**Background**

We supply handling units to machine builders, who fit them into bench-sized assembly and test cells. Their small stations need a compact six-axis robot arm with an air gripper, ready to bolt down. It works behind the cell's guard, so it needs no contact sensing. We expect to sell 1,500 a year.

**Goals**

- Carry 4 kg at the tool flange, gripper included, with the load's centre up to 80 mm beyond the flange and 50 mm off its axis.
- Reach 605 mm from shoulder axis to wrist centre.
- Travel, base to flange: ±170°, ±120°, -125° to +155°, ±270°, ±120°, ±360°.
- Top speeds, in the same order: 425, 283, 309, 425, 327 and 680°/s.
- Repeat a position within ±0.05 mm.
- Grip parts 55 to 60 mm wide, up to 0.5 kg.
- Hold every axis when power fails, and know its position when power returns.
- Survive running into the end stops of the first three axes at full speed, with no more than small parts to change.
- Offer ten signal lines and one spare switched air circuit near the tool.

**Constraints**

- Complete mass at most 35 kg.
- Mounted footprint, with rear sockets, at most 320 x 240 mm.
- The shoulder turns within a 240 mm circle once the lifting fittings are off.
- Machine tables have M6 threads on a 25 mm grid.
- Tool flange to ISO 9409-1-31.5-4-M5.
- Our existing controller stands apart. Through one cable it gives 200 V three-phase motor outputs, 24 V brake outputs, 5 V and an RS-485 encoder bus.
- Shop air at 4 to 4.9 bar, in 4 mm tube.
- Dry indoor use, 5 to 40 °C.
- Factory cost at most €7,000, without controller.

**Design reasoning**

**What the shoulder has to lift**

The second axis, J2, decides the arm. I split the 605 mm into links of 305 and 300 mm and estimate the masses with contents: upper arm 8 kg, elbow 3.5, forearm 2.5, wrist 1. Stretched out level, with the load 80 mm beyond a flange that lies 70 mm from the wrist centre, J2 holds 9.81 × (8×0.12 + 3.5×0.36 + 2.5×0.54 + 1×0.63 + 4×0.755) = 71 N m.

A motor of 0.95 N m through 120:1, at 65% efficiency, gives 74 N m. The 3 N m left over equals only 0.9 kg at the elbow, so iron links are out and the castings are aluminium.

The other axes are easier. J3 holds about 29 N m and has 40. At J5 the load's lever is √(150² + 50²) = 158 mm, which with the wrist makes 6.5 N m against a rating of 7.8. J4 sees the same 6.5 and has 13. J6 sees 4 × 9.81 × 0.05 = 2.0 and has 3.3. J1 carries no weight, so the J2 motor serves there with 80:1.

All six ratios follow from one top motor speed of about 5,670 rpm: 425°/s × 80 / 6 = 5,667 rpm at J1, for example.

Planetary gears would be cheaper, but one arc minute of play is 0.2 mm at 675 mm, twice the allowed band. I use strain wave reducers with crossed roller bearings on every axis.

**Where the motors go**

The shoulder must turn in a 240 mm circle. An outside motor would stand some 70 mm beyond one cheek, whose cover already reaches 93 mm from the middle. So the J2 motor lies inside the upper arm's barrel, between the turret's cheeks, and the shoulder turns in about 201 mm.

J1 and J4 need an open middle, because the cables pass along their axes. That calls for built-in motors with hollow shafts. The cost aim stops me from using them everywhere. J2 takes the J1 motor again, which makes 3,000 alike a year, and J3, J5 and J6 get closed servo motors.

At J3 a servo on the joint axis would either stand 92 mm out of the cheek or fill the elbow, where the cables pass. I set it 153 mm down the upper arm and drive the reducer by a 9 mm toothed belt, 30 to 33 teeth. That also moves 1.2 kg toward the shoulder. J5 has the same layout with a 6 mm belt. The motor plates slide in slots to tighten the belts. With brake and encoder the J3 servo may be only 92 mm long, the J5 servo 72 mm and the J6 servo 70 mm, so all three are built to order.

**One cheek or two**

J3 and J5 are held in both cheeks of a fork: the reducer on one side, a ball bearing on a hollow pivot on the other. At J3 the two bearings stand 81.5 mm apart. Even J1's whole peak of 137 N m, taken as a tilting moment, puts only 1.7 kN on each.

J2 cannot have this. The harness winds round the axis in the other cheek and needs an 89.5 mm hole there. The reducer carries the arm alone, so I make the turret's drive cheek solid, 16 mm from slot to cover, with the reducer's flange sunk into it. Twelve M4 at 4 kN on a 104 mm circle hold 12 × 4,000 × 0.15 × 0.052 = 374 N m by friction, against the drive's 207 N m peak.

**Cables and air through the joints**

One harness rises from the rear panel through J1, winds once round J2, passes J3's pivot, coils a turn and a half in the elbow and runs through J4. At both J1 and J4 a tube, fixed to the reducer's output, keeps it off the fast shaft. At J1 a bundle of about 12 mm has a 17.6 mm throat. A loose jumper crosses J5.

Phases and encoder lines share no plug except the main socket. Two valves sit in the forearm: one works the gripper through two outside hoses, the other is spare. Ten signal lines end in a socket beside them. A cell in the base keeps the encoders' turn counts.

**Running into the ends**

J1's peak of 137 N m at 65.5 mm is 2.1 kN on the stop pin. With a lever of 26 mm, a 10 mm pin sees about 560 MPa, which tempered alloy steel bears. In a crash the pin is meant to bend, and is changed. J2 and J3 have a steel dog that meets acetal pads in a milled groove, and J5 a hardened pin. J4 and J6 turn too far for a simple stop and rely on the controller.

**Making 1,500 a year**

The links are closed shells with rooms, cheeks and bosses inside, which a die could not release. They are sand cast in A356 with cores, heat-treated, then milled at seats and joint faces, mostly with 1.5 mm of stock.

The covers are open shells with one pull, so they are die cast in A380 with 2.5 mm walls and 3° of draft at the screw wells. One shoulder cover fits both sides, which saves a die. Motor cases, shafts and pivots are turned from bar. The thin steel plates are laser cut.

The bench plate's screws sit 225 x 150 mm apart on the table's grid. A spacing of 200 mm across, with the same edges, would make the plate 250 mm wide and break the footprint.

**Building and servicing it**

Each built-in motor is joined to its reducer, and tried, on the bench. The upper arm goes into the turret and the J2 drive is pushed in through the cheek. With the J1 drive bolted underneath, all this is lowered into the base and screwed from below. Elbow and forearm follow, then the harness, whose free ends are plugs, rings and hose ends that pass the tubes, and then the wrist. The covers close the arm before it goes onto its plate and gets its gripper. Belts, most plugs and the stop dogs of J2 and J3 are reached by taking off covers. The stop pads, and J1's pin, can only be changed with their joint taken apart.

**Check**

- Load: met by calculation at J1 and J3 to J6. J2 has only 4% in hand on estimated masses, so there it is to be tested, once the links are weighed; if they are heavier, it needs a stronger motor.
- Reach: met, 305 + 300 = 605 mm.
- Speeds: the ratios give them at 5,670 rpm; to be tested under load. Catalogues often stop size 25 gears at 5,600 rpm with grease, so J1's and J2's maker must agree.
- Travel: met by the bare arm as drawn; where there are stops, they lie 0.7° to 1.5° beyond the limits. Missed with the gripper fitted when J5 and J6 are both at their ends, as the outside hoses then bend too tightly. Before release a rotary air joint must go between flange and gripper, so that the hoses no longer follow J6; it has to clear the forearm, and uses up some of the 4 kg and the 80 mm.
- Repeatability: to be tested.
- Gripping: width met, as the fingers open from 52 to 66 mm. At 70 N a jaw and friction of 0.2 they hold 28 N; to be tested with real parts at speed.
- Holding without power: every motor has a brake. J2's gives 1.3 × 120 = 156 N m against 71, and J4's 26 against 6.5. J3, J5 and J6 are to be tested.
- Position after power-off: provided by the cell; to be tested.
- Full-speed crash: J1's pin yields fully at a bending moment of about 150 N m (900 MPa), but the loaded arm, stretched out, brings over 110 J. That would bend it by 110 / 150 = 0.73 rad, or 42°, and may break it. The fixed lug that it meets is only 5 mm thick between the two ends of travel, which leaves no room for a thicker buffer: before release J1 needs a lug that slides against a damper, then a test. Missed at J2 and J3, whose pads take about 70% of full speed by estimate, because the links leave little room behind the stops. Before release both need larger stops further from the axis, where the same angle gives the pads a longer way, to take at least 1 / 0.7² = 2.0 times the energy. Their fit between the links is still to be checked, and J2 has little to spare for their weight. None of these changes is in the model yet: it still has the fixed lug at J1, the smaller stops at J2 and J3, and no rotary air joint.
- Signals and air: met, with ten lines, a spare valve and an unswitched outlet.
- Mass: 30.7 kg by estimate, to be weighed.
- Footprint: met, 284 x 200 mm. Shoulder circle: met, about 201 mm.
- Table: met, with 6.6 mm holes 225 x 150 mm apart. Tool flange: met, with four M5 on 31.5 mm. Controller: met, through one 61-contact socket. Air: met, with 4 mm push-in unions.
- Dry indoor use: suited to it, but the turning seams at J1 and J4 are open by 1 mm and keep out no water. The temperature range is to be tested.
- Cost: not costed, so the €7,000 is open until drives and castings are quoted. The shared J1 and J2 motor, the plain servos, the sand-cast links and the common shoulder cover serve it.

Three more weak spots stay open. J2 hangs on one bearing. Its pads' 8 kN act 114 mm to the side, a tilt of 0.9 kN m, which the maker must confirm, or the new stop must move closer to the bearing. The elbow's harness coil flexes to a radius of about 18 mm where 20 is usual, so it is a wear part; its maker must rate it for 18 mm, or the coil must grow. The upper arm has heavy places near the elbow pivot and in its neck, where the first castings should be X-rayed; pores call for better feeding.

design.py (build123d, millimetres) builds the pieces and their assembly, and ends with product, the parts list, where each made piece names the folder of its shop programs. Part 1 of 5:

FILE: design.py
"""Compact six-axis arm, 4 kg payload and 605 mm reach, with an air gripper, on a bench plate.

Each link is drawn upright: z along it, x forward, +y the drive side, -y the cable side.
Motors and reducers have z = 0 on the face between them, and the output toward +z.
"""
import math
from collections import namedtuple
from functools import cache
from types import SimpleNamespace as Sizes

from build123d import *


X, Y, Z = Vector(1, 0, 0), Vector(0, 1, 0), Vector(0, 0, 1)
SIDES = (1, -1)
ON_FACE = (Align.CENTER, Align.CENTER, Align.MIN)

# Axes: the pose as drawn and the travel, both from the arm pointing straight up
SHOULDER_Z, ARM_LENGTH, FOREARM_LENGTH, ELBOW_OFFSET, FLANGE_Z = 345, 305, 300, -10, 70
POSE = {"J1": -9.5, "J2": 68, "J3": 51, "J4": 0, "J5": 61, "J6": -9.5}
TRAVEL = {"J1": (-170, 170), "J2": (-120, 120), "J3": (-125, 155), "J4": (-270, 270), "J5": (-120, 120), "J6": (-360, 360)}
OVERRUN = {"J1": 1.5, "J2": 0.7, "J3": 0.7, "J5": 0.7}  # degrees from the software limits to the stops

# Metric threads, ISO 4762 heads (diameter, key) and ISO 7089 washers (bore, outside, thickness)
# Cap screws are class 12.9; all but those of covers and earth points get thread-locking compound
# In and on the castings M3 is tightened to 1.3 N m (2.3 kN) and M4 to 3 N m (4 kN)
PITCH = {2: 0.4, 2.5: 0.45, 3: 0.5, 4: 0.7, 5: 0.8, 6: 1, 8: 1.25, 10: 1.5}
TAP_DRILL = {2: 1.6, 2.5: 2.05, 3: 2.5, 4: 3.3, 5: 4.2, 6: 5, 8: 6.8, 10: 8.5}
CLEAR = {2: 2.4, 2.5: 2.9, 3: 3.4, 4: 4.5, 5: 5.5, 6: 6.6, 10: 11}
HEAD = {2: (3.8, 1.5), 2.5: (4.5, 2), 3: (5.5, 2.5), 4: (7, 3), 5: (8.5, 4), 6: (10, 5), 10: (16, 8)}
WASHER = {3: (3.2, 7, 0.5), 4: (4.3, 9, 0.8), 10: (10.5, 20, 2)}
STOCK, END_STOCK = 1.5, 2.5  # machining stock of a cast face, and of one that also needs draft
LEAD_IN, EDGE = 0.5, 0.3  # chamfer of a seat, and of a turned edge or a milled one that a hand meets
PIN_SLOT = Sizes(play=0.02, stray=1, flat=0.8)  # beyond the dowel's diameter, across and along; the flat in each end

# Bench plate and base
BENCH = Sizes(x0=-140, x1=115, width=200, t=12, bolts=(-125, 100), bolt_y=75)
BASE = Sizes(d=166, top=181, wall=11, foot=170, foot_t=18, corner=15, bolts=140, band=44, pins=70,
             back=-150, box_w=110, box_h=150, back_wall=9,
             floor=12, hatch=104, deck=139, seat=147, rim=156, room=73, lug=(30, 22, 3), lug_top=162, tongue=Vector(-90, 0, 22),
             earth=Vector(0, 50, 15))  # floor, deck, stop lug, tongue and earth lug
BOTTOM = Sizes(d=124, t=1.52, recess=6, pcd=114)
PANEL = Sizes(w=96, h=124, t=3.04, z=77, window=(74, 104, 6), screws=(84, 112),
              main=(13, 55), signal=(-23, 68), air=[(-28, 46), (-15, 35)], earth=(2, 82), board_z=107)

# Skins lofted along z: z, back, front, half width, fullness (0 an ellipse, 1 a rectangle)
TURRET_ROWS = [(180, -80, 80, 80, 0), (205, -79, 79, 81, 0.12), (232, -76, 76, 85, 0.42), (260, -73, 73, 89, 0.66),
               (290, -71, 71, 92, 0.8), (318, -70, 70, 93, 0.85), (SHOULDER_Z, -70, 70, 93, 0.86)]
ELBOW_ROWS = [(0, -57, 57, 50, 0.95), (30, -56, 55, 49.5, 0.95), (65, -55.5, 48, 48.5, 0.95), (100, -55, 40, 47.5, 0.95),
              (133, -54, 35, 46.5, 0.95), (166.5, -53.5, 33.5, 46, 0.95)]
WRIST_ROWS = [(0, -43, 43, 29.5, 0.95), (15, -42, 42, 29.5, 0.92), (31, -38, 38, 29.5, 0.8), (47, -33, 33, 29.5, 0.55)]

# Forks: gap is the half width of the slot where the inner link turns in it, and cast the same as cast; seat is the machined face
# in a cheek, seam where the cover begins. cheek is the half width of an inner link over its machined sides
TURRET = Sizes(bottom=182, floor=195, hat=200, wall=9, gap=56, cast=57, seat=63, seam=72, ledge=218, eye_z=205, eye_y=86,
               slot=[(-95, 189), (20, 275), (95, 258)], screw_r=53.5, screws=[(50, 268), (28, 230)],
               pad=136, lip=[(27, 223), (43, 260), (50, 290)], clip=(-15, 268), earth=Vector(20, -66, 278))
ARM = Sizes(wall=6, gap=51.5, cast=51.5, seat=58, seam=66, crown=4, rim=5.2, cheek=54.5, neck=53,
            barrel=(0, 0, 62), waist=(-26, 146, 45), head=(0, ARM_LENGTH, 56),  # circles of the side view: x, z, radius
            flare=68.8, swept=122, ramp=20, tip=40, slot=[(-90, 167), (-14, 219), (74, 84)],
            web=7, side=11, bridge=(-22, 66), tongue=-12, earth=Vector(-34, -58, 121),
            screws=[(29, 250), (-49, 250), (9, 193), (-55, 193)])
ELBOW = Sizes(front=164, wall=7, seam=-42, cheek=49, seat=137, pilot=15, web=7, side=11, bulkhead=9, screws=(23, 38),
              post=Vector(-6.5, -16, -0.5), post_d=6, guides=(186, 340), guide_d=8, tongue=Vector(35.5, 9, -10), earth=Vector(0, -31, -39))
FOREARM = Sizes(back=-135, r=43, taper=0.5, wall=4.5, gap=30, cast=28.5, seat=35, seam=41, crown=2, bulkhead=7,
                slot=[(-58, -74), (-25, -56), (25, -56), (58, -74)], screw_r=32, screw_x=33, screws=(-20, -48, -124),
                faced=(-45, 19.05), access=47, roof=-37, clip=(0, -50), earth=Vector(-22, -38.5, -42),
                window=(36, 24, 4), socket=(15, -82), pad=-42)
WRIST = Sizes(front=41, room=37, side=18.5, web=17.5, bore=38, cheek=28, screw=Vector(-33, -9, 35))

# The cable-side shells of turret and upper arm, and the elbow's nose, are cast with their links: their seams are grooves, and
# the shells' screws go into the castings
SEAM = Sizes(width=2, depth=1, turret=TURRET_ROWS[1], elbow=ELBOW_ROWS[3], arm=[(6, 262), (5, 225), (13, 187)])
SHELL_SCREWS = [(Vector(66, -46, 248), -Y), (Vector(64, -45, 214), -Y), (Vector(61, -61, 277), X)]
NECK_SCREWS = [Vector(-2, -60, 102), Vector(16, -52.5, 97)]
ZERO_NOTCH = Sizes(width=4, depth=1.5, length=5)  # a key laid across the seam masters J1 and J4, a gauge on the tool pin J6

# Covers; their sections are y, inset from the link's outline and, on the forearm, inset from the back
COVER = Sizes(wall=2.5, floor=2.5, well=6.4, boss=10.5, draft=3, reveal=0.4)
ARM_COVER_ROWS = [(ARM.seam, ARM.crown), (72, 5.8), (78, 10.5), (82, 17.5), (84, 26)]
FOREARM_COVER_ROWS = [(FOREARM.seam, FOREARM.crown, 0), (45, 3.2, 1.5), (50, 7.5, 10), (53.5, 14, 28)]

# Strain wave reducers: catalogue gear sets in crossed roller housings that are ordered to these sizes
# J1 to J3 have the long cups, 32 and 29 over the boss; J4 to J6 the flat ones, 14, 12.5 and 11. length - plate is the room for them.
# cam, race: widths of wave generator and roller bearing; pcd, n, m: screws through the flange; face_: tapped holes in the other end
DOWEL_4, DOWEL_3 = Sizes(d=4, length=10, long=16, pressed=5), Sizes(d=3, length=8, pressed=3.5)
GEAR_25 = Sizes(size=25, length=41, plate=9, cam=10, race=13, flange=114, t=9, pcd=104, n=12, m=4, body=90, out=92,
                face_pcd=82, face_n=12, face_m=4, dowel=DOWEL_4, dowel_at=90, cap=88, cap_t=7)
GEAR_20 = Sizes(size=20, length=38, plate=9, cam=8, race=10, flange=90, t=8, pcd=82, n=12, m=3, body=72, out=62,
                face_pcd=44, face_n=8, face_m=4, dowel=DOWEL_4, dowel_at=270)
FLAT_20 = Sizes(size=20, length=26, plate=11, cam=6, race=8, flange=79, t=7, pcd=71, n=8, m=3, body=64, out=52,
                face_pcd=36, face_n=8, face_m=4, dowel=DOWEL_4, dowel_at=270)
FLAT_17 = Sizes(size=17, length=20, plate=6.5, cam=5, race=7, flange=75, t=6, pcd=68, n=12, m=3, body=60, out=52,
                face_pcd=26, face_n=8, face_m=3, dowel=DOWEL_3, dowel_at=270)
FLAT_14 = Sizes(size=14, length=20, plate=8, cam=4, race=5, flange=55, t=9, pcd=49, n=6, m=3, body=41, out=36,
                face_pcd=29, face_n=8, face_m=2.5, dowel=DOWEL_3, dowel_at=180, hub=(12, 4.5))
GEAR_PLAY, GEAR_PROUD, PILOT = 0.4, 3, 2  # between a reducer's rings; its output beyond its body; depth of a pilot
CUP_MOUTH, INPUT_LIP = 3, 0.6  # where cup and wave generator begin; the shoulder outside a belt input's bearing

# Built-in motors of J1 and J2 (large) and of J4 (small), with windings and flat brakes made to order.
# Bearings and seals are bore, outside, width; tubes and grommets are bore, outside
LARGE = Sizes(gear=GEAR_25, stator=60, stack=20, air=41, shoe=1.75, slot=5, rotor=33, case=73, flange=5, spigot=68, bore=22, flat=1, brake=19,
              bearing=(30, 42, 7), seal=(28, 37, 4), tip_seal=(25, 32, 4), tube=(18, 20), grommet=(18, 24),
              o_ring=70, screw=35, spring=Sizes(d=41.6, bore=35, t=0.5, height=2, free=4, newtons=75))
SMALL = Sizes(gear=FLAT_20, stator=50, stack=8, air=35, shoe=0.75, slot=4.5, rotor=28, case=62, flange=4, spigot=52.5, bore=19.5, flat=0.6, brake=16,
              bearing=(25, 37, 7), seal=(24, 32, 4), tip_seal=(22, 28, 4), tube=(17, 18.5), grommet=(10, 18),
              o_ring=54, screw=30, spring=Sizes(d=36.6, bore=31.4, t=0.4, height=1.6, free=3, newtons=50))
MOTOR = Sizes(front=-11, stack=-16, slot_mouth=2, winding=4, shield=9, lip=1.5, notch=14, notch_depth=6, disc=3, spacer=10)
SEAL_CONE = Sizes(depth=0.7, length=2)  # on a motor shaft's tip, which enters the output seal against its lip
SNAP_RING = Sizes(t=1.05, wall=2.8, groove=1.1, depth=0.5, land=1.4)
CODE_RING = Sizes(d=34, bore=20.8, t=1.2, master=30.56, nonius=23.36)  # 32 and 31 pole pairs
HUB = Sizes(d=36, gap=1, socket=5, wall=1.5, rim=0.6, set_screw=(3, 4))
TUBE_BUSH = Sizes(d=24, flange=27, t=1.2, length=8, tube=4, play=0.3, lip=0.2, mouth=1.5)
O_RING = Sizes(cord=1.5, width=2, depth=1.15)  # face groove: 23% squeeze, 77% full
ANCHOR = Sizes(t=1.52, bend=1.52, width=20, eye=31, heel=29.5, height=15, hole_r=22.5, holes=12, slot=(6, 2.5), tie=4.5, spacer=15)
ENCODER_BOARD = Sizes(inner=10.6, guard=19, outer=30.5, half_angle=70, hole_r=26.5, hole_angle=61, t=1.6)
ENCODER_SUPPLY = {"+5V": "red", "GND": "black", "VBAT": "pink"}
BATTERY_BOARD = Sizes(w=66, h=38, t=1.6, holes=[(-28.5, -14), (28.5, -14), (-28.5, -5), (28.5, -5)], spacer=10,
                      cell=(-26, 9.5), pegs=[(2.75, 6), (49.25, -6)])  # Keystone 2460 AA holder

# Servo motors with brake and encoder, of J3, J5 and J6. Stock ones are too long for these links: they are built to the
# arm maker's order, with flat brakes and encoders, short shafts and tapped flanges
SERVO_60 = Sizes(frame=60, corners=78, pcd=70, m=4, pilot=50, pilot_t=2, stator=50, brake=24, encoder=18, shaft=11, flat=1, reach=20)
SERVO_40 = Sizes(frame=40, corners=52, pcd=46, m=3, pilot=30, pilot_t=1.5, stator=36, brake=21, encoder=15, shaft=6, flat=1, reach=14.5)
SERVO_28 = Sizes(frame=28, corners=36, pcd=30, m=2.5, pilot=20, pilot_t=1.5, stator=37, brake=19, encoder=14, shaft=5, flat=8, reach=16.5)
SHAFT_FLAT = 0.5
TIE_BRIDGE = Sizes(y=-2, z=10, length=8, width=2.5, height=3.2, slot=(4, 1.6))  # moulded on J6's encoder cap
SOCKETS = {"Nano-Fit 2x2": (6.2, 6.7, 6.2), "Nano-Fit 2x3": (8.7, 6.7, 6.2), "JST GH 6": (9, 4.4, 3.2)}
PHASE_PLUG, SERVO_PLUGS = "Nano-Fit 2x2", ("Nano-Fit 2x3", "JST GH 6")

# HTD 3M belt stages: teeth of the belt, of the motor's pulley and of the reducer's. The reducer's input runs in two sealed
# ball bearings, one in its wall and one in its output. A motor plate is made of pads: width, height, corner, offset
HTD = Sizes(pitch=3, back=0.8, land=0.38, tooth=1.1, groove=1.28, mouth=2, relief=3.175, lift=0.7)
BELT_3 = Sizes(gear=GEAR_20, servo=SERVO_60, teeth=135, small=30, large=33, width=9, centre=6.5, x=ARM.waist[0],
               hub=(20, 7.5), rim=(32, 1.2), set_screw=(4, 5), input=(17, 26, 5), tail=(8, 16, 5), pcd=12, n=4, m=2.5,
               plate=3.04, pads=[(62, 62, 6, 0), (68, 34, 4, 0), (44, 30, 4, 29), (22, 24, 5, -30.5)],
               slots=[(-15, 36.5), (15, 36.5), (-5.5, -36.5), (5.5, -36.5)])
BELT_5 = Sizes(gear=FLAT_17, servo=SERVO_40, teeth=82, small=20, large=26, width=6, centre=4.3, x=15,
               hub=(14, 5), rim=(23, 1), set_screw=(3, 4), input=(17, 23, 4), tail=(4, 9, 4), pcd=12, n=4, m=2.5,
               plate=2.28, pads=[(41, 62, 7, 0)], slots=[(-11, 24.5), (11, 24.5), (0, -24.5)])
BELT_SLACK, PULLEY_BORE = 1.5, 6

# Stops lie at r from the axis and an angle from +z
# J2 and J3: a dog, screwed into the cheek, meets an acetal pad in either end of a milled groove. A pad springs back from the drive's
# peak; in a crash it is crushed at 6 to 8 kN, under the 10 kN of the groove's end. These axes are mastered by a gauge pin, at master.
# J5: a hardened pin, set in retaining compound, meets the groove's ends, which also master it.
STOP_1 = Sizes(r=65.5, d=10, length=62, out=32, buffer=14, sleeve=12, track=18, boss=22)
STOP_2 = Sizes(r=52.5, angle=135, master=Sizes(r=50.5, angle=-45))
STOP_3 = Sizes(r=36.5, angle=15, master=Sizes(r=46, angle=240))
STOP_5 = Sizes(r=31.5, angle=150, d=5, length=18, boss=11)
DOG = Sizes(post=(8, 12, 3.9), reach=15.5, foot=(9, 34, 4.4), t=5, screws=25, play=0.06)
PAD = Sizes(width=8, length=14, height=7.5, peg=4, peg_length=3)
STOP_PLAY, GAUGE_PIN = 0.5, 4  # round a stop in its groove; the mastering pin
BULGE = Sizes(d=34, top=202, blend=6, screw_z=194, set_screw=(5, 10))  # on the turret's front, round J1's stop pin

# Cable side of the joints: a liner at J2, and a hollow pivot with the second bearing at J3 and J5
BUSH = Sizes(d=90, length=12, catch=7.2, collar=4, hole=89.5, barb=0.6, slit=4, skew=30)
PIVOT_3 = Sizes(fork=ARM, link=ELBOW, flange=74, t=3, pcd=67, spigot=59, bore=40, mouth=50, bearing=(45, 58, 7), clock=-STOP_3.angle, flat=31.5)
PIVOT_5 = Sizes(fork=FOREARM, link=WRIST, flange=52, t=3, pcd=45, spigot=38, bore=20, mouth=30, bearing=(25, 37, 7), clock=0)
CLIP = Sizes(t=1.2, width=10, arm=8, end=5, trunk=11, branch=4)
SADDLE = Sizes(r=38, width=50, flat=-24, round=2, tip=-16, cheek=14, heel=30, t=4, screws=(8, 25), way=(56, 46, 4))  # the J4 coil glides on it

# Wrist collar, tool flange to ISO 9409-1-31.5-4-M5, valves and sockets
COLLAR = Sizes(d=66, flats=57.6, length=18, adapter=3, o_ring=39, sunk=4, scallop=12, scallop_pcd=62)
FLANGE = Sizes(d=44, t=8, spigot=40, spigot_t=5, recess=20, pcd=31.5, m=5, pin=5)
MANIFOLD = Sizes(t=11, y0=-29, y1=27, z=-110, length=24, rows=(-115.5, -104.5), supply=3, ports=6, direct=-15, screws=(-25, 22))
VALVE = Sizes(length=48, width=10, height=13, screws=26)
FITTING = Sizes(d=8, height=12, thread=3.5, hose=4, elbow=9, reach=17)
MAIN_SOCKET = Sizes(flange=42.9, t=3, holes=34.9, m=3, shell=38, height=16, tail=34, depth=10)  # MIL-DTL-26482 shell size 24
SIGNAL_SOCKET = Sizes(flange=22, t=2, holes=16, m=2.5, shell=14, height=7, tail=13, depth=10)
EYE = Sizes(outer=36, inner=20, collar=20, m=8, thread=13)  # DIN 580 M8
TAG = Sizes(w=40, h=105, t=0.5, hole=3, loop=9, cord=1.5)

# Gripper, from the flange face
ADAPTER = Sizes(d=76, t=28, split=14, pilot=16, pcd=62, web=6.5, screws=48,
                chamfer=5)  # clears the forearm at the ends of J5
GRIPPER = Sizes(w=62, depth=35, body=60, guide=5, stroke=7, ports=(56, 76), lean=(0, 42))
FINGER = Sizes(top=126, h=26, root=18, grip=26, outer=36, heel=30, neck=-14, tip=-72, screws=14)


# ---------------------------------------------------------------- places and machined features

def facing(spot, out):
    """The place at spot whose z points along out."""
    return Plane(Vector(spot), x_dir=Y if abs(out.X) > 0.9 else X, z_dir=out).location


def ring(centre, out, pcd, count, start=None):
    """A bolt circle; it straddles the axes unless a start angle is given."""
    start = 180 / count if start is None else start
    return [(facing(centre, out) * Rot(0, 0, start + 360 * k / count) * Pos(pcd / 2, 0, 0)).position for k in range(count)]


def square(centre, out, w, h=None):
    return [(facing(centre, out) * Pos(a * w / 2, b * (h or w) / 2, 0)).position for a in SIDES for b in SIDES]


def moved(spots, step):
    return [Vector(spot) + step for spot in spots]


def polar(r, angle):
    return r * math.cos(math.radians(angle)), r * math.sin(math.radians(angle))


# A cut goes depth into the metal from each spot, against out. Kinds: drill, spot (flat bottom), tap, ream, pocket,
# bore (H7, with a lead-in), groove and gland (for an O-ring). size: a diameter, (width, height, corner) or, for a groove,
# (width, radius, from, to). above: metal cleared over the spot. open: the hole that is there before. angle: turns it about out.
Cut = namedtuple("Cut", "name kind size depth spots out above open angle", defaults=(0, 0, 0))


def pitch_radius(teeth):
    return teeth * HTD.pitch / (2 * math.pi)


def belt_centres(b):
    free = (b.teeth - (b.small + b.large) / 2) * HTD.pitch
    return (free + math.sqrt(free ** 2 - 8 * pitch_radius(b.large - b.small) ** 2)) / 4


def belt_drop(b):
    """How far the motor lies below its joint."""
    return math.sqrt(belt_centres(b) ** 2 - b.x ** 2)


def case_end(m):
    return MOTOR.stack - m.stack - MOTOR.winding - 1 - PILOT


def rear_seat(m):
    """The shoulder of the fixed bearing in the end shield."""
    return case_end(m) - MOTOR.shield + MOTOR.lip


def brake_back(m):
    return case_end(m) - MOTOR.shield - m.brake


def shaft_end(m):
    return brake_back(m) - HUB.gap - HUB.socket


def case_screws(m, z):
    return ring((0, 0, z), Z, (m.case + m.stator) / 2, 4)


def board_screws(z):
    return [Vector(*polar(ENCODER_BOARD.hole_r, s * ENCODER_BOARD.hole_angle), z) for s in SIDES]


def anchor_screws(z):
    return [Vector(-ANCHOR.hole_r, s * ANCHOR.holes / 2, z) for s in SIDES]


def flange_holes(g, centre, out=Z):
    return ring(centre, out, g.pcd, g.n, 0 if g is FLAT_14 else None)


def face_holes(g, centre, out=Z):
    return ring(centre, out, g.face_pcd, g.face_n)


def dowel_hole(g, pcd, centre, out=Z, turned_by=0):
    return ring(centre, out, pcd, 1, g.dowel_at + turned_by)


def motor_pcd(m):
    return m.gear.face_pcd if m is LARGE else m.gear.pcd


def drive_screws(m, z):
    """Two screws make motor and reducer one unit on the bench."""
    return ring(Z * z, Z, motor_pcd(m), 2, 0)


def on_side(points, y):
    return [Vector(x, y, z) for x, z in points]


def stop_spot(stop, y, z):
    up, forward = polar(stop.r, stop.angle)
    return Vector(forward, y, z + up)


def stop_ends(joint, stop, further):
    """The joint's angles at its two stops, and further by an arc at the stop's radius."""
    return [end - s * (OVERRUN[joint] + math.degrees(further / stop.r)) for s, end in zip(SIDES, TRAVEL[joint])]


def stop_groove(joint, stop, d, tip, further=0):
    """The arc in the inner link in which a stop of width d runs, with its tip at y."""
    arc = (d + 2 * STOP_PLAY, stop.r, *stop_ends(joint, stop, further - STOP_PLAY))
    return Cut("stop groove", "groove", arc, STOP_PLAY, [Y * tip], -Y, d + 0.5, angle=90 - stop.angle)


PAD_HEEL = (DOG.post[1] - DOG.post[0]) / 2 + PAD.length  # from the middle of the dog to the peg of the pad that it touches


def pad_places(joint, stop, fork):
    floor, lean = facing(Y * (DOG.reach - fork.seat + STOP_PLAY), -Y), math.degrees((PAD.length - PAD.width / 2) / 2 / stop.r)
    return [floor * Rot(0, 0, 90 - stop.angle + end) * Pos(stop.r, 0) * Rot(0, 0, heading)
            for end, heading in zip(stop_ends(joint, stop, PAD_HEEL), (lean, 180 - lean))]


def dog_groove(joint, stop, fork, link):
    return [stop_groove(joint, stop, DOG.post[0], DOG.reach - fork.seat, PAD_HEEL),
            Cut("pad pegs", "ream", PAD.peg, PAD.peg_length + 2, [pad.position for pad in pad_places(joint, stop, fork)], -Y, PAD.height),
            Cut("mastering hole", "ream", GAUGE_PIN, 7, [stop_spot(stop.master, -link.cheek, 0)], -Y)]


def dog_place(fork, stop, z):
    return facing(stop_spot(stop, -fork.seat, z), -Y) * Rot(0, 0, 90 - stop.angle)


DOG_SCREWS = [Vector(0, s * DOG.screws / 2, DOG.t) for s in SIDES]


def dog_seat(fork, stop, z):
    """The window takes the dog's shear, and its foot and screws the moment."""
    dog, rim, wall = dog_place(fork, stop, z), fork.seam - fork.seat, fork.seat - fork.gap
    (width, length, corner), (foot_w, foot_l, foot_r), master = DOG.post, DOG.foot, stop_spot(stop.master, -fork.seat, z)
    return [Cut("dog seat", "pocket", (foot_w + 1, foot_l + 1, foot_r), 0, [dog.position], -Y, rim, angle=90 - stop.angle),
            Cut("dog window", "pocket", (width + DOG.play, length + DOG.play, corner), wall + 0.5, [dog.position], -Y, angle=90 - stop.angle),
            Cut("dog screws", "tap", 4, wall + STOCK + 1.5, [(dog * Pos(spot - Z * DOG.t)).position for spot in DOG_SCREWS], -Y),
            Cut("mastering face", "spot", 6.5, 0, [master], -Y, rim), Cut("mastering hole", "ream", GAUGE_PIN, wall + 1, [master], -Y)]


def pin_slot(name, d, depth, spot, out):
    """Where a pilot or another pin locates, a dowel only clocks: its slot points at the z axis, so that their distance may stray."""
    width = d + PIN_SLOT.play
    return Cut(name, "pocket", (d + PIN_SLOT.stray, width, (width - PIN_SLOT.flat) / 2), depth, [spot], out, angle=out.Z * math.degrees(math.atan2(spot.Y, spot.X)))


def reducer_seat(link, g, z, pilot, turned_by=180):
    """A reducer's flange sits in the drive cheek."""
    centre = Vector(0, link.seat, z)
    wall = link.seat - link.gap
    return [Cut("reducer seat", "pocket", g.flange + 1, 0, [centre], Y, g.t, pilot - 4),
            Cut("reducer pilot", "bore", pilot, wall + 0.5, [centre], Y, open=pilot - 4),
            Cut("reducer screws", "tap", g.m, wall + STOCK + 1.5, flange_holes(g, centre, Y), Y),
            Cut("cheek dowel", "ream", g.dowel.d, wall + 1, dowel_hole(g, g.pcd, centre, Y, turned_by), Y)]


def output_seat(g, y, web):
    """An inner link is bolted to a reducer's output at y."""
    return [Cut("reducer room", "pocket", g.body + 2, 0, [Y * (y + PILOT)], Y, g.length - g.t - 8),
            Cut("output pilot", "bore", g.out, PILOT, [Y * (y + PILOT)], Y),
            Cut("output screws", "drill", CLEAR[g.face_m], web + 2, face_holes(g, Y * y, Y), Y),
            Cut("output dowel", "ream", g.dowel.d, web + 2, dowel_hole(g, g.face_pcd, Y * y, Y, 180), Y)]


def bush_seat(link, z):
    centre = Vector(0, -link.seat, z)
    return [Cut("bush face", "pocket", BUSH.d + 6, 0, [centre], -Y, link.seam - link.seat, BUSH.d - 4),
            Cut("cable way", "pocket", BUSH.hole, link.seat - link.gap + 0.5, [centre], -Y, open=BUSH.d - 4),
            Cut("bush seat", "bore", BUSH.d + 3, BUSH.collar, [centre], -Y, open=BUSH.hole)]


def pivot_seat(p, z):
    centre, wall = Vector(0, -p.fork.seat, z), p.fork.seat - p.fork.gap
    return [Cut("pivot seat", "pocket", p.flange + 1, 0, [centre], -Y, p.fork.seam - p.fork.seat, p.spigot - 4),
            Cut("pivot pilot", "bore", p.spigot, wall + 0.5, [centre], -Y, open=p.spigot - 4),
            Cut("pivot screws", "tap", 3, wall + STOCK + 1.5, ring(centre, -Y, p.pcd, 4, 45 + p.clock), -Y)]


def bearing_seat(p, wall):
    """The outer ring of a pivot's bearing floats in the inner link, which the reducer alone locates."""
    face, (_, d, width) = -Y * p.link.cheek, p.bearing
    return [Cut("cable way", "pocket", d - 3, wall + 0.5, [face], -Y, open=d - 8), Cut("bearing seat", "bore", d + 0.01, width + 0.5, [face], -Y, open=d - 3)]


def zero_notch(rim, way, out):
    """rim: the edge of a face that looks along out; way: outward from it."""
    n = ZERO_NOTCH
    return Cut("zero notch", "pocket", (10, n.width, 1.9), n.length, [rim + way * (5 - n.depth)], out)


def sunk_screw(spot, out):
    return [Cut("screw well", "spot", 6.5, 0, [spot], out, 20), Cut("well screw", "tap", 3, 7, [spot], out)]


def earth_point(spot, out, above=STOCK + 1):
    """Bare metal for an earth screw."""
    return [Cut("earth face", "spot", 12, 0, [spot], out, above), Cut("earth screw", "tap", 4, 11.5, [spot], out)]


def gland(bore, z):
    return Cut("o-ring groove", "gland", bore, O_RING.depth, [Z * z], Z)


def clip_screw(link, d):
    return Vector(link.clip[0] + d / 2 + CLIP.arm, -link.seat, link.clip[1])


def clip_seat(link, d):
    screw = clip_screw(link, d)
    return [Cut("clip seat", "pocket", (d + 20, CLIP.width + 4, 4.5), 0, [screw - X * (d / 2 + 2)], -Y, STOCK + 1),
            Cut("clip screw", "tap", 4, link.seat - link.gap + STOCK + 1.5, [screw], -Y)]


def motor_spot(link, b, z):
    return Vector(b.x, link.seat, z - belt_drop(b))


def plate_screws(link, b, z):
    return moved(on_side(b.slots, 0), motor_spot(link, b, z))


def motor_seat(link, b, z):
    """A servo hangs through the drive cheek on its sliding plate."""
    centre, wall, frame = motor_spot(link, b, z), link.seat - link.gap, b.servo.frame
    rim, slide = link.seam - link.seat, 2 * BELT_SLACK + 1
    return [*[Cut("plate seat", "pocket", (w + 1, h + slide, corner + 0.5), 0, [centre + Z * up], Y, rim) for w, h, corner, up in b.pads],
            Cut("motor window", "pocket", (frame + 1, frame + slide, 5), wall + 0.5, [centre], Y, open=frame - 4),
            Cut("plate screws", "tap", b.servo.m, wall + 1.5, plate_screws(link, b, z), Y)]


def cover_taps(drive_side, cable_side, seam):
    """The drive side's other screws go into the reducer's flange."""
    return [Cut("cover screws", "tap", 3, 6.5, on_side(points, s * seam), Y * s) for s, points in zip(SIDES, (drive_side, cable_side))]


# Where each reducer ends inside its fork
J2_FACE = TURRET.seam + GEAR_25.cap_t - GEAR_25.length
J3_FACE = ARM.seam - GEAR_20.length
J5_FACE = FOREARM.seam - FLAT_17.length
J1_FACE = BASE.seat + LARGE.flange + GEAR_25.length - GEAR_25.cap_t
J1_CAP = J1_FACE + GEAR_25.cap_t + 0.5
J4_FACE = ELBOW.seat + SMALL.flange + FLAT_20.length - FOREARM_LENGTH
J4_CLOCK = 90  # how this drive is turned in its link

SHOULDER_SCREWS = [(x, SHOULDER_Z + z) for x, z in (polar(TURRET.screw_r, a) for a in (0, 90, 180))]
SHOULDER_SCREWS += [(s * x, z) for x, z in TURRET.screws for s in SIDES]
ARM_SCREWS = [(x, ARM_LENGTH + z) for x, z in (polar(GEAR_20.pcd / 2, a) for a in (30, 150))] + ARM.screws
FOREARM_SCREWS = [(0, FOREARM.screw_r)] + [(s * FOREARM.screw_x, z) for z in FOREARM.screws[::2] for s in SIDES]
FOREARM_BELT_SCREWS = [polar(FOREARM.screw_r, a) for a in (30, 150)] + [(s * FOREARM.screw_x, z) for z in FOREARM.screws[1:] for s in SIDES]
ELBOW_SCREWS = square(Z * ELBOW.seam, Z, 2 * ELBOW.screws[0], 2 * ELBOW.screws[1])
SADDLE_SCREWS = [Vector(s * SADDLE.screws[0], SADDLE.screws[1], ELBOW.seam) for s in SIDES]
# the way from each screw to the wall that its boss is tied to, in degrees from +x toward +z
SHOULDER_TIES, ARM_TIES = (0, 90, 180, 0, 180, 0, 180), (30, 150, -15, 175, -10, 175)
FOREARM_TIES, FOREARM_BELT_TIES = (90, 0, 180, -45, 225), (30, 150, 0, 180, -45, 225)

FOOT_BOLTS = square(Z * BASE.foot_t, Z, BASE.bolts)
FOOT_PINS = [Y * s * BASE.pins for s in SIDES]
BENCH_BOLTS = [Vector(x, s * BENCH.bolt_y, 0) for x in BENCH.bolts for s in SIDES]
BOTTOM_SCREWS = ring(Z * BOTTOM.recess, Z, BOTTOM.pcd, 4)
PANEL_CENTRE = Vector(BASE.back, 0, PANEL.z)
PANEL_SCREWS = square(PANEL_CENTRE, X, *PANEL.screws) + [PANEL_CENTRE + Y * s * PANEL.screws[0] / 2 for s in SIDES]
STOP_PIN = Vector(STOP_1.r, 0, TURRET.bottom)
STOP_LOCK = Vector(STOP_1.r + BULGE.d / 2, 0, BULGE.screw_z)
USER_SOCKET = Vector(FOREARM.pad, *FOREARM.socket)
MANIFOLD_SCREWS = [Vector(FOREARM.roof, y, MANIFOLD.z) for y in MANIFOLD.screws]
VALVE_PORTS = [Vector(FOREARM.roof, MANIFOLD.supply - s * MANIFOLD.ports, z) for z in MANIFOLD.rows for s in SIDES]
DIRECT_PORT = Vector(FOREARM.roof, MANIFOLD.direct, MANIFOLD.z)
INLETS = [Vector(FOREARM.roof + MANIFOLD.t / 2, y, MANIFOLD.z + MANIFOLD.length / 2) for y in (MANIFOLD.supply, MANIFOLD.direct)]
VALVE_SEATS = [Vector(FOREARM.roof + MANIFOLD.t, MANIFOLD.supply, z) for z in MANIFOLD.rows]
VALVE_SCREWS = [seat + Y * s * VALVE.screws / 2 for seat in VALVE_SEATS for s in SIDES]
TOOL_SCREWS = ring(Z * 0, Z, FLANGE.pcd, 4)
TOOL_PIN = X * FLANGE.pcd / 2
ADAPTER_SCREWS = ring(Z * ADAPTER.t, Z, ADAPTER.pcd, 4)
ADAPTER_PIN = Vector(0, ADAPTER.pcd / 2, ADAPTER.split)
GRIPPER_SCREWS = [X * s * ADAPTER.screws / 2 for s in SIDES]
FINGER_SCREWS = [Vector(FINGER.outer, 0, s * FINGER.screws / 2) for s in SIDES]

BENCH_CUTS = [
    Cut("table screw heads", "spot", 11, 6.5, BENCH_BOLTS, Z),
    Cut("table screws", "drill", CLEAR[6], BENCH.t + 0.5, BENCH_BOLTS, Z),
    Cut("foot bolts", "tap", 10, BENCH.t + 3, moved(FOOT_BOLTS, -Z * BASE.foot_t), Z),
    Cut("foot pins", "ream", 6, BENCH.t + 1, FOOT_PINS, Z)]
BASE_CUTS = [
    Cut("plate recess", "pocket", BOTTOM.d + 1, BOTTOM.recess, [Z * 0], -Z, open=BASE.hatch - 6),
    Cut("plate screws", "tap", 4, BASE.floor - BOTTOM.recess + 1.5, BOTTOM_SCREWS, -Z),
    Cut("foot bolts", "drill", CLEAR[10], BASE.foot_t + 3, moved(FOOT_BOLTS, -Z * BASE.foot_t), -Z),
    Cut("foot pin", "ream", 6, 7, FOOT_PINS[:1], -Z), pin_slot("foot pin slot", 6, 7, FOOT_PINS[1], -Z),
    *earth_point(BASE.earth, -Z, BASE.earth.Z - BOTTOM.recess),
    Cut("deck face", "pocket", GEAR_25.body + 18, 0, [Z * BASE.rim], Z, BASE.lug_top - BASE.rim + 1, GEAR_25.body - 4),
    Cut("stop track", "groove", (STOP_1.track, STOP_1.r, *stop_ends("J1", STOP_1, (STOP_1.buffer - STOP_1.track) / 2)), STOP_1.out + 0.5, [Z * BASE.top], Z),
    Cut("screw head faces", "spot", 14, 0, face_holes(GEAR_25, Z * BASE.deck), -Z, STOCK + 1),
    Cut("motor way", "pocket", LARGE.case + 1, BASE.seat - BASE.deck + STOCK + 0.5, [Z * BASE.seat], Z, STOCK + 1, LARGE.case - 3),
    Cut("reducer pilot", "bore", GEAR_25.body, BASE.rim - BASE.seat, [Z * BASE.rim], Z, open=LARGE.case),
    Cut("reducer screws", "drill", CLEAR[4], BASE.seat - BASE.deck + 1, face_holes(GEAR_25, Z * BASE.seat), Z),
    Cut("motor dowel", "ream", DOWEL_4.d, DOWEL_4.pressed, dowel_hole(GEAR_25, GEAR_25.face_pcd, Z * BASE.seat), Z),
    zero_notch(Vector(TURRET_ROWS[0][1], 0, BASE.top), -X, Z),
    Cut("panel window", "pocket", PANEL.window, BASE.back_wall + 4, [PANEL_CENTRE], -X, open=PANEL.window[0] - 2 * STOCK),
    Cut("panel screws", "tap", 4, 8, PANEL_SCREWS, -X)]
TURRET_CUTS = [
    Cut("output pilot", "bore", GEAR_25.flange, J1_FACE - TURRET.bottom, [Z * TURRET.bottom], -Z),
    Cut("cap room", "pocket", GEAR_25.cap + 1, J1_CAP - J1_FACE, [Z * J1_FACE], -Z),
    Cut("grommet seat", "pocket", LARGE.grommet[1], TURRET.hat - J1_CAP + 0.5, [Z * J1_CAP], -Z),
    Cut("output screws", "tap", 4, TURRET.hat - J1_FACE + 1, flange_holes(GEAR_25, Z * J1_FACE), -Z),
    Cut("output dowel", "ream", DOWEL_4.d, DOWEL_4.pressed, dowel_hole(GEAR_25, GEAR_25.pcd, Z * J1_FACE), -Z),
    Cut("J1 stop pin", "ream", STOP_1.d, STOP_1.length - STOP_1.out, [STOP_PIN], -Z),
    Cut("stop pin lock", "tap", BULGE.set_screw[0], (BULGE.d - STOP_1.d) / 2 + 2, [STOP_LOCK], X),
    zero_notch(Vector(TURRET_ROWS[0][1], 0, TURRET.bottom), -X, -Z), *[cut for screw in SHELL_SCREWS for cut in sunk_screw(*screw)],
    *reducer_seat(TURRET, GEAR_25, SHOULDER_Z, GEAR_25.out, 0), *bush_seat(TURRET, SHOULDER_Z),
    *dog_seat(TURRET, STOP_2, SHOULDER_Z), *clip_seat(TURRET, CLIP.trunk), *cover_taps(SHOULDER_SCREWS[3:], SHOULDER_SCREWS, TURRET.seam),
    *earth_point(TURRET.earth, -Y),
    *[Cut("eye bolt seat", "spot", EYE.collar + 5, 0, [Vector(0, s * TURRET.eye_y, TURRET.eye_z)], Y * s, STOCK + 1) for s in SIDES],
    *[Cut("eye bolt", "tap", EYE.m, EYE.thread + 6.5, [Vector(0, s * TURRET.eye_y, TURRET.eye_z)], Y * s) for s in SIDES]]
ARM_WEB = J2_FACE - LARGE.flange
ARM_CUTS = [
    *[Cut("barrel face", "pocket", 2 * ARM.barrel[2] + 4, 0, [Y * s * ARM.cheek], Y * s, STOCK + 1, GEAR_25.body - 4) for s in SIDES],
    Cut("motor way", "pocket", LARGE.case + 1, ARM.web + 2, [Y * ARM_WEB], Y, STOCK + 1, LARGE.case - 3),
    Cut("reducer pilot", "bore", GEAR_25.body, ARM.cheek - ARM_WEB, [Y * ARM.cheek], Y, open=LARGE.case),
    Cut("reducer screws", "drill", CLEAR[4], ARM.web + 2, face_holes(GEAR_25, Y * ARM_WEB, Y), Y),
    Cut("motor dowel", "ream", DOWEL_4.d, ARM.web + 2, dowel_hole(GEAR_25, GEAR_25.face_pcd, Y * ARM_WEB, Y), Y),
    *reducer_seat(ARM, GEAR_20, ARM_LENGTH, GEAR_20.body), *motor_seat(ARM, BELT_3, ARM_LENGTH),
    Cut("cable way", "pocket", BUSH.d + 2, ARM.side + 0.5, [-Y * ARM.cheek], -Y, open=BUSH.d - 2),
    Cut("screw head face", "pocket", GEAR_25.body + 1, 0, [Y * (ARM_WEB - ARM.web)], -Y, STOCK + 1, LARGE.case),
    *dog_groove("J2", STOP_2, TURRET, ARM), *pivot_seat(PIVOT_3, ARM_LENGTH), *dog_seat(ARM, STOP_3, ARM_LENGTH),
    *cover_taps(ARM_SCREWS[2:], ARM_SCREWS, ARM.seam), *earth_point(ARM.earth, -Y),
    *[cut for spot in NECK_SCREWS for cut in sunk_screw(spot, -Y)]]
J4_SEAT = Vector(ELBOW_OFFSET, 0, ELBOW.seat)
ELBOW_CUTS = [
    Cut("mouth", "pocket", FLAT_20.flange + 2.5, 0, [J4_SEAT + Z * ELBOW.pilot], Z, ELBOW.front - ELBOW.seat - ELBOW.pilot, FLAT_20.flange - 5),
    Cut("reducer pilot", "bore", FLAT_20.flange, ELBOW.pilot, [J4_SEAT + Z * ELBOW.pilot], Z, open=SMALL.case - 3),
    Cut("motor way", "pocket", SMALL.case + 1.5, ELBOW.bulkhead + 0.5, [J4_SEAT], Z, open=SMALL.case - 3),
    Cut("reducer screws", "tap", 3, 10, flange_holes(FLAT_20, J4_SEAT), Z),
    Cut("motor dowel", "ream", DOWEL_4.d, DOWEL_4.pressed, dowel_hole(FLAT_20, FLAT_20.pcd, J4_SEAT, Z, J4_CLOCK), Z),
    zero_notch(Vector(ELBOW_ROWS[-1][2], 0, ELBOW.front), X, Z),
    *output_seat(GEAR_20, J3_FACE, ELBOW.web), *bearing_seat(PIVOT_3, ELBOW.side),
    Cut("screw head faces", "spot", 10, 0, face_holes(GEAR_20, Y * (J3_FACE - ELBOW.web), Y), -Y, STOCK + 1),
    *dog_groove("J3", STOP_3, ARM, ELBOW), *earth_point(ELBOW.earth, -Z),
    Cut("saddle way", "pocket", SADDLE.way, 4, [Vector(0, -4, ELBOW.seam)], -Z, open=40),
    Cut("cover and saddle screws", "tap", 3, 7.5, ELBOW_SCREWS + SADDLE_SCREWS, -Z)]
FOREARM_CUTS = [
    Cut("output pilot", "bore", FLAT_20.out, PILOT, [Z * FOREARM.back], -Z),
    Cut("grommet seat", "drill", SMALL.grommet[1], FOREARM.bulkhead, [Z * J4_FACE], -Z),
    Cut("output screws", "drill", CLEAR[4], FOREARM.bulkhead, face_holes(FLAT_20, Z * J4_FACE), -Z),
    Cut("output dowel", "ream", DOWEL_4.d, FOREARM.bulkhead, dowel_hole(FLAT_20, FLAT_20.face_pcd, Z * J4_FACE), -Z),
    Cut("screw head face", "pocket", (56.5, 17, 8), FLAT_20.face_pcd + 10, [Vector(0, -FLAT_20.face_pcd / 2 - 5, FOREARM.back + FOREARM.bulkhead + 8.5)], -Y),
    zero_notch(Vector(FOREARM.r + FOREARM.taper, 0, FOREARM.back), X, -Z), *earth_point(FOREARM.earth, -Y),
    *reducer_seat(FOREARM, FLAT_17, 0, FLAT_17.body), *motor_seat(FOREARM, BELT_5, 0),
    *pivot_seat(PIVOT_5, 0), Cut("stop pin", "ream", STOP_5.d + 0.03, FOREARM.seam - FOREARM.gap + 1, [stop_spot(STOP_5, -FOREARM.seam, 0)], -Y),
    *clip_seat(FOREARM, CLIP.branch), *cover_taps(FOREARM_BELT_SCREWS[2:], FOREARM_SCREWS, FOREARM.seam),
    Cut("port window", "pocket", FOREARM.window, 0.5, [Vector(FOREARM.roof, MANIFOLD.supply - MANIFOLD.ports, MANIFOLD.z)], -X, 7),
    Cut("socket seat", "pocket", (SIGNAL_SOCKET.flange + 2, SIGNAL_SOCKET.flange + 2, 4), 0, [USER_SOCKET], -X, 2),
    Cut("socket hole", "drill", SIGNAL_SOCKET.tail + 0.5, 6, [USER_SOCKET], -X),
    Cut("socket screws", "tap", SIGNAL_SOCKET.m, 6, square(USER_SOCKET, X, SIGNAL_SOCKET.holes), -X),
    Cut("manifold screw heads", "spot", 6, 0, moved(MANIFOLD_SCREWS, -X * 3), -X, 4),
    Cut("manifold screws", "drill", CLEAR[3], 4, moved(MANIFOLD_SCREWS, -X * 3), -X)]
WRIST_CUTS = [
    *output_seat(FLAT_17, J5_FACE, J5_FACE - WRIST.web), *bearing_seat(PIVOT_5, WRIST.cheek - WRIST.side),
    Cut("screw head face", "pocket", FLAT_17.face_pcd + 7, 0, [Y * WRIST.web], -Y, STOCK + 1),
    stop_groove("J5", STOP_5, STOP_5.d, STOP_5.length - FOREARM.seam),
    Cut("motor pilot", "bore", WRIST.bore, 11, [Z * WRIST.front], Z, open=WRIST.bore - 4),
    Cut("reducer screws", "tap", 3, 7, flange_holes(FLAT_14, Z * WRIST.front), Z), *sunk_screw(WRIST.screw, -X),
    zero_notch(Vector(COLLAR.d / 2 + 1, 0, WRIST.front), X, Z)]
MANIFOLD_CUTS = [
    Cut("valve outlets", "tap", 5, MANIFOLD.t + 2, VALVE_PORTS, -X),
    Cut("direct outlet", "tap", 5, 4.5, [DIRECT_PORT], -X),
    Cut("fixing screws", "tap", 3, 6, MANIFOLD_SCREWS, -X),
    Cut("valve feeds", "drill", 2, MANIFOLD.t / 2, VALVE_SEATS, X),
    Cut("valve screws", "tap", 2, 4, VALVE_SCREWS, X),
    Cut("galleries", "drill", 2.5, 20, INLETS, Z),
    Cut("inlets", "tap", 5, 4.5, INLETS, Z)]
FLANGE_SCREWS, FLANGE_DOWEL = face_holes(FLAT_14, Z * 0), dowel_hole(FLAT_14, FLAT_14.face_pcd, Z * 0)
FLANGE_CUTS = [
    Cut("screw heads", "spot", HEAD[FLAT_14.face_m][0] + 0.7, FLAT_14.face_m + 0.2, FLANGE_SCREWS, Z),
    Cut("output screws", "drill", CLEAR[FLAT_14.face_m], FLANGE.t - PILOT + 0.5, FLANGE_SCREWS, Z),
    Cut("output dowel", "ream", FLAT_14.dowel.d, FLANGE.t - PILOT + 1, FLANGE_DOWEL, Z),
    Cut("tool screws", "tap", FLANGE.m, FLANGE.t + 2, TOOL_SCREWS, Z),
    Cut("tool pin", "ream", FLANGE.pin, FLANGE.t + 1, [TOOL_PIN], Z)]
FLANGE_ADAPTER_CUTS = [
    Cut("flange screw heads", "spot", 9.5, ADAPTER.split - ADAPTER.web, moved(TOOL_SCREWS, Z * ADAPTER.split), Z),
    Cut("flange screws", "drill", CLEAR[5], ADAPTER.web + 1, TOOL_SCREWS, -Z),
    Cut("joint screws", "tap", 4, 8, moved(ADAPTER_SCREWS, Z * (ADAPTER.split - ADAPTER.t)), Z),
    pin_slot("tool pin slot", FLANGE.pin, 6.5, TOOL_PIN, -Z),
    Cut("joint pin", "ream", FLANGE.pin, 7, [ADAPTER_PIN], Z)]
GRIPPER_ADAPTER_CUTS = [
    Cut("joint screw heads", "spot", 8, 4.5, ADAPTER_SCREWS, Z),
    Cut("joint screws", "drill", CLEAR[4], ADAPTER.t - ADAPTER.split + 0.5, ADAPTER_SCREWS, Z),
    Cut("gripper screw heads", "spot", 9.5, ADAPTER.t - ADAPTER.split - ADAPTER.web, moved(GRIPPER_SCREWS, Z * ADAPTER.split), -Z),
    Cut("gripper screws", "drill", CLEAR[5], ADAPTER.web + 1, moved(GRIPPER_SCREWS, Z * ADAPTER.t), Z),
    pin_slot("joint pin slot", FLANGE.pin, 6, ADAPTER_PIN, -Z)]
COLLAR_CUTS = [
    Cut("screw heads", "spot", 6, COLLAR.sunk, flange_holes(FLAT_14, Z * COLLAR.length), Z),
    Cut("scallops", "pocket", COLLAR.scallop, COLLAR.sunk, ring(Z * COLLAR.length, Z, COLLAR.scallop_pcd, FLAT_14.n, 0), Z),
    Cut("screws", "drill", CLEAR[3], 7, flange_holes(FLAT_14, Z * COLLAR.length), Z)]
MOTOR_FLANGE_CUTS = [
    Cut("motor screw heads", "spot", 5, 2.6, ring(Z * COLLAR.adapter, Z, SERVO_28.pcd, 4), Z, PILOT),
    Cut("motor screws", "drill", CLEAR[2.5], COLLAR.adapter + PILOT + 0.5, ring(Z * COLLAR.adapter, Z, SERVO_28.pcd, 4), Z),
    Cut("reducer screws", "drill", CLEAR[3], COLLAR.adapter + 0.5, flange_holes(FLAT_14, Z * COLLAR.adapter), Z),
    gland(COLLAR.o_ring, COLLAR.adapter)]
DOG_CUTS = [Cut("screws", "drill", CLEAR[4], DOG.t + 0.5, moved(DOG_SCREWS, -Z * DOG.t), -Z)]
SADDLE_CUTS = [Cut("screws", "drill", CLEAR[3], SADDLE.t + 0.5, moved(SADDLE_SCREWS, -Z * SADDLE.t), -Z)]
FINGER_CUTS = [Cut("screws", "drill", CLEAR[4], FINGER.outer - FINGER.root + 0.5, FINGER_SCREWS, X)]


def pivot_cuts(p):
    return [Cut("screws", "drill", CLEAR[3], p.t + 0.5, ring(Z * p.t, Z, p.pcd, 4), Z)]


def lead_notch(m, z, depth):
    return Cut("lead notch", "pocket", (MOTOR.notch, 20, 2.5), depth, [Vector(0, m.stator / 2 + 8, z)], -Z)

def motor_case_cuts(m):
    holes = face_holes if m is LARGE else flange_holes
    return [lead_notch(m, case_end(m), MOTOR.notch_depth), gland(m.o_ring, 0),
            Cut("shield screws", "tap", 3, m.screw + 1 - m.brake - MOTOR.shield, case_screws(m, case_end(m)), -Z),
            Cut("reducer screws", "drill", CLEAR[m.gear.m], m.flange + 0.5, holes(m.gear, Z * 0), Z),
            Cut("dowel", "drill", CLEAR[DOWEL_4.d], m.flange + 0.5, dowel_hole(m.gear, motor_pcd(m), Z * 0), Z),
            Cut("drive screws", "drill", CLEAR[2.5], m.flange + 0.5, drive_screws(m, 0), Z),
            Cut("drive screw heads", "spot", 5, 2.6, drive_screws(m, -m.flange), -Z)]


def hub_cuts(m):
    return [Cut("set screw", "tap", HUB.set_screw[0], (HUB.d - m.seal[0]) / 2 + 1, [Vector(HUB.d / 2, 0, shaft_end(m) + HUB.socket / 2)], X)]


def end_shield_cuts(m):
    back = case_end(m) - MOTOR.shield
    return [lead_notch(m, back, MOTOR.shield + PILOT + 0.5),
            Cut("screws", "drill", CLEAR[3], MOTOR.shield + 0.5, case_screws(m, back), -Z)]


def pulley_cuts(b):
    top = ring(Z * pulley_width(b), Z, b.pcd, b.n)
    return [Cut("screw heads", "spot", HEAD[b.m][0] + 0.5, b.m + 0.2, top, Z),
            Cut("screws", "drill", CLEAR[b.m], pulley_width(b) + 0.5, top, Z)]


def pulley_width(b):
    return 2 * (b.centre - HTD.lift)


# ---------------------------------------------------------------- features, used inside a builder

def rounds(spots, out, d, length, mode=Mode.ADD, draft=0):
    """Round bosses or holes that stand on the spots."""
    with Locations(*[facing(spot, out) for spot in spots]):
        if draft:
            Cone(d / 2, d / 2 - length * math.tan(math.radians(draft)), length, align=ON_FACE, mode=mode)
        else:
            Cylinder(d / 2, length, align=ON_FACE, mode=mode)


def slab(spot, out, size, length, mode=Mode.ADD, draft=0):
    """A rounded rectangle (width, height, corner) that stands on the spot."""
    with BuildSketch(facing(spot, out)) as outline:
        RectangleRounded(*size)
    extrude(outline.sketch, length, dir=out, taper=draft, mode=mode)


def beyond(spot, out):
    """Takes away all that lies beyond a plane."""
    with Locations(facing(spot, out)):
        Box(1000, 1000, 500, align=ON_FACE, mode=Mode.SUBTRACT)


def lugs(spots, ties, out, d, length, draft=0):
    """Leaves screw bosses standing in a room, each tied to its wall."""
    with BuildSketch(Plane(facing(spots[0], out))) as outline:
        for spot, tie in zip(spots, ties):
            here = (facing(spots[0], out).inverse() * Pos(spot)).position
            with Locations(Pos(here.X, here.Y) * Rot(0, 0, -tie if out.Y > 0 else tie) * Pos(12, 0)):
                SlotCenterToCenter(24, d)
    extrude(outline.sketch, length, dir=out, taper=-draft, mode=Mode.SUBTRACT)


def cast_boss(face, out, d, height):
    """Leaves a round boss standing in a room, with stock on its face."""
    rounds([face + out * STOCK], -out, d, height + STOCK, Mode.SUBTRACT, -2)


def plug_socket(spot, plug, out=-Z):
    width, height, depth = SOCKETS[plug]
    slab(spot, -out, (width, height, 0.3), depth, Mode.SUBTRACT)


def cutter(cut):
    """What one cut takes away, down from z = 0."""
    deep = cut.above + cut.depth
    with BuildPart() as tool:
        if cut.kind == "groove":
            width, r, start, end = cut.size
            with BuildSketch():
                SlotArc(Edge.make_circle(r, start_angle=start, end_angle=end), width)
            extrude(amount=-deep)
        elif cut.kind == "gland":
            turn(stepped(-deep, [(cut.size + 2 * O_RING.width, 0)], [(cut.size, 0)], 0))
        elif isinstance(cut.size, tuple):
            slab(Z * 0, -Z, cut.size, deep)
        else:
            r = cut.size / 2
            wall = [(r + LEAD_IN, 0), (r, -LEAD_IN), (r, -deep)] if cut.kind == "bore" else [(r, 0), (r, -deep)]
            if cut.kind in ("tap", "ream"):
                core, run_out = pilot_hole(cut)
                wall += [(core / 2, -deep), (core / 2, -deep - run_out)]
            turn([(0, 0), *wall, (0, wall[-1][1])])
    return tool.part


def machine(cuts):
    tools = [facing(spot + cut.out * cut.above, cut.out) * Rot(0, 0, cut.angle) * tool
             for cut, tool in zip(cuts, map(cutter, cuts)) for spot in cut.spots]
    if tools:
        add(tools, mode=Mode.SUBTRACT)


def pilot_hole(cut):
    """The drill before a tap or reamer, and how much deeper it goes."""
    return (TAP_DRILL[cut.size], 2 * PITCH[cut.size]) if cut.kind == "tap" else (round(cut.size - 0.2, 1), 1)


def turn(profile, mode=Mode.ADD):
    """Revolves (radius, z) points about z."""
    with BuildSketch(Plane.XZ) as section:
        Polygon(*profile, align=None)
    revolve(section.sketch, Axis.Z, mode=mode)


def stepped(start, outside, inside, edge=EDGE):
    """The section of a turned piece from z = start: steps of (diameter, up to z), every outer corner chamfered."""
    def stairs(steps):
        starts = [start] + [z for _, z in steps]
        return [(d / 2, z) for (d, end), begin in zip(steps, starts) for z in (begin, end)]
    corners = [Vector(*p) for p in stairs(outside) + stairs(inside)[::-1]]
    profile = []
    for before, here, after in zip(corners[-1:] + corners, corners, corners[1:] + corners):
        a, b = here - before, after - here
        outer = edge and here.X > 0 and a.cross(b).Z > 0
        profile += [here - a.normalized() * edge, here + b.normalized() * edge] if outer else [here]
    return [(p.X, p.Y) for p in profile]


def turned(profile, cuts=()):
    with BuildPart() as piece:
        turn(profile)
        machine(cuts)
    return piece.part


def sleeve(bore, d, start, end, edge=0):
    return turned(stepped(start, [(d, end)], [(bore, end)], edge))


# ---------------------------------------------------------------- skins

def half_section(z, back, front, half, full, way):
    """The front (way = 1) or back half of a crowned section with round corners."""
    points = []
    for k in range(-12, 13):
        t = math.radians(7.5 * k)
        t += 0.12 * full * math.sin(4 * t)
        r = math.sqrt(2 / (1 + math.sqrt(1 - full * math.sin(2 * t) ** 2)))
        draft = 1 - 0.3 * max(0, full - 0.9) * abs(math.sin(t))  # flat sides fall away from the parting at y = 0
        points.append(Vector((back + front) / 2 + way * (front - back) / 2 * draft * r * math.cos(t), half * r * math.sin(t), z))
    return Edge.make_spline(points, [X * way, -X * way], parameters=list(range(len(points))))


def skin(rows, end, wall=0):
    """A loft through the rows, closed at rows[end] by a barrel about the joint; with a wall, the room in it."""
    rows = [(z, back + wall, front - wall, half - wall, full) for z, back, front, half, full in rows]
    trunk = Solid.make_loft([Wire([half_section(*row, way) for way in SIDES]) for row in rows])
    z, half = rows[end][0], rows[end][3]
    section = Face(Wire([half_section(*rows[end], 1), Edge.make_line((0, half, z), (0, -half, z))]))
    return trunk.fuse(Solid.revolve(section, 180, Axis(Z * z, -Y if end else Y)), glue=True, tol=1e-3)


def seam_groove(row, cable_side=False):
    """Cuts a V round a skin at one of its rows."""
    z, back, front, half, full = row
    slopes = ((-SEAM.width, -SEAM.depth), (0, SEAM.depth), (SEAM.width, -SEAM.depth))
    waist = Solid.make_loft([Wire([half_section(z + up, back + inset, front - inset, half - inset, full, way) for way in SIDES]) for up, inset in slopes], ruled=True)
    with BuildPart() as groove:
        with Locations((0, -100 * cable_side - 1, z)):
            Box(200, 200, 1.8 * SEAM.width)
        add(waist, mode=Mode.SUBTRACT)
    return groove.part


def arm_outline(y, inset, cheek=False):
    """The upper arm's side view: barrel, waist and head joined by curves. A cheek ends round the waist."""
    def point(circle, angle):
        x, z = polar(circle[2] - inset, angle)
        return Vector(circle[0] + x, y, circle[1] + z)

    def curve(first, a, second, b):
        return Edge.make_spline([point(first, a), point(second, b)], [Z.rotate(Axis.Y, -a), Z.rotate(Axis.Y, -b)])

    def arc(circle, a, b):
        return Edge.make_three_point_arc(*[point(circle, angle) for angle in (a, (a + b) / 2, b)])

    upper = [curve(ARM.waist, 0, ARM.head, -18), arc(ARM.head, -18, 170), curve(ARM.head, 170, ARM.waist, 180)]
    lower = [curve(ARM.waist, 180, ARM.barrel, 184), arc(ARM.barrel, 184, 380), curve(ARM.barrel, 20, ARM.waist, 0)]
    return Wire(upper + ([arc(ARM.waist, 180, 360)] if cheek else lower))


def forearm_outline(y, inset, back=0):
    r, h, z = FOREARM.r - inset, FOREARM.r + FOREARM.taper - inset, FOREARM.back + back
    return Wire([Edge.make_line((h, y, z), (r, y, 0)), Edge.make_three_point_arc((r, y, 0), (0, y, r), (-r, y, 0)),
                 Edge.make_line((-r, y, 0), (-h, y, z)), Edge.make_line((-h, y, z), (h, y, z))])


def crowned(link, half, wall=0):
    """y and inset of three sections across a link."""
    return [(y, wall + link.crown * (y / link.seam) ** 2) for y in (-half, 0, half)]


def fork_slot(link, top, walled=False):
    """The slot between a fork's cheeks or, walled, the slot with its cheeks and floor."""
    with BuildPart() as slot:
        with BuildSketch(Plane.XZ) as outline:
            Polygon(*link.slot, (link.slot[-1][0], top), (link.slot[0][0], top), align=None)
            fillet(outline.vertices(), 8)
            if walled:
                offset(amount=link.wall)
        extrude(amount=link.seat + STOCK if walled else link.cast, both=True)
        fillet(slot.edges().filter_by(Plane.XZ), 6 if walled else 3)
    return slot.part


# ---------------------------------------------------------------- castings: the solid form, the core, the machined piece

@cache
def base_form():
    b = BASE
    with BuildPart() as form:
        slab(X * (b.back - 4) / 2, Z, (4 - b.back, b.box_w, 10), b.box_h, draft=1)  # connector box
        fillet(form.edges().group_by(Axis.Z)[-1], 8)
        rounds([Z * -STOCK], Z, b.d, b.top + 2 * STOCK, draft=1)
        slab(Z * 0, Z, (b.band, b.d + 1, 5), b.top - 5, draft=1)  # label bands
        with BuildSketch(Plane.XY.offset(-STOCK)) as foot:
            RectangleRounded(b.foot, b.foot, b.corner)
            with Locations(((b.back - 4.7) / 2, 0)):
                RectangleRounded(4.7 - b.back, b.box_w + 2, 10)
        extrude(amount=b.foot_t + STOCK, taper=1.5)
    return form.part
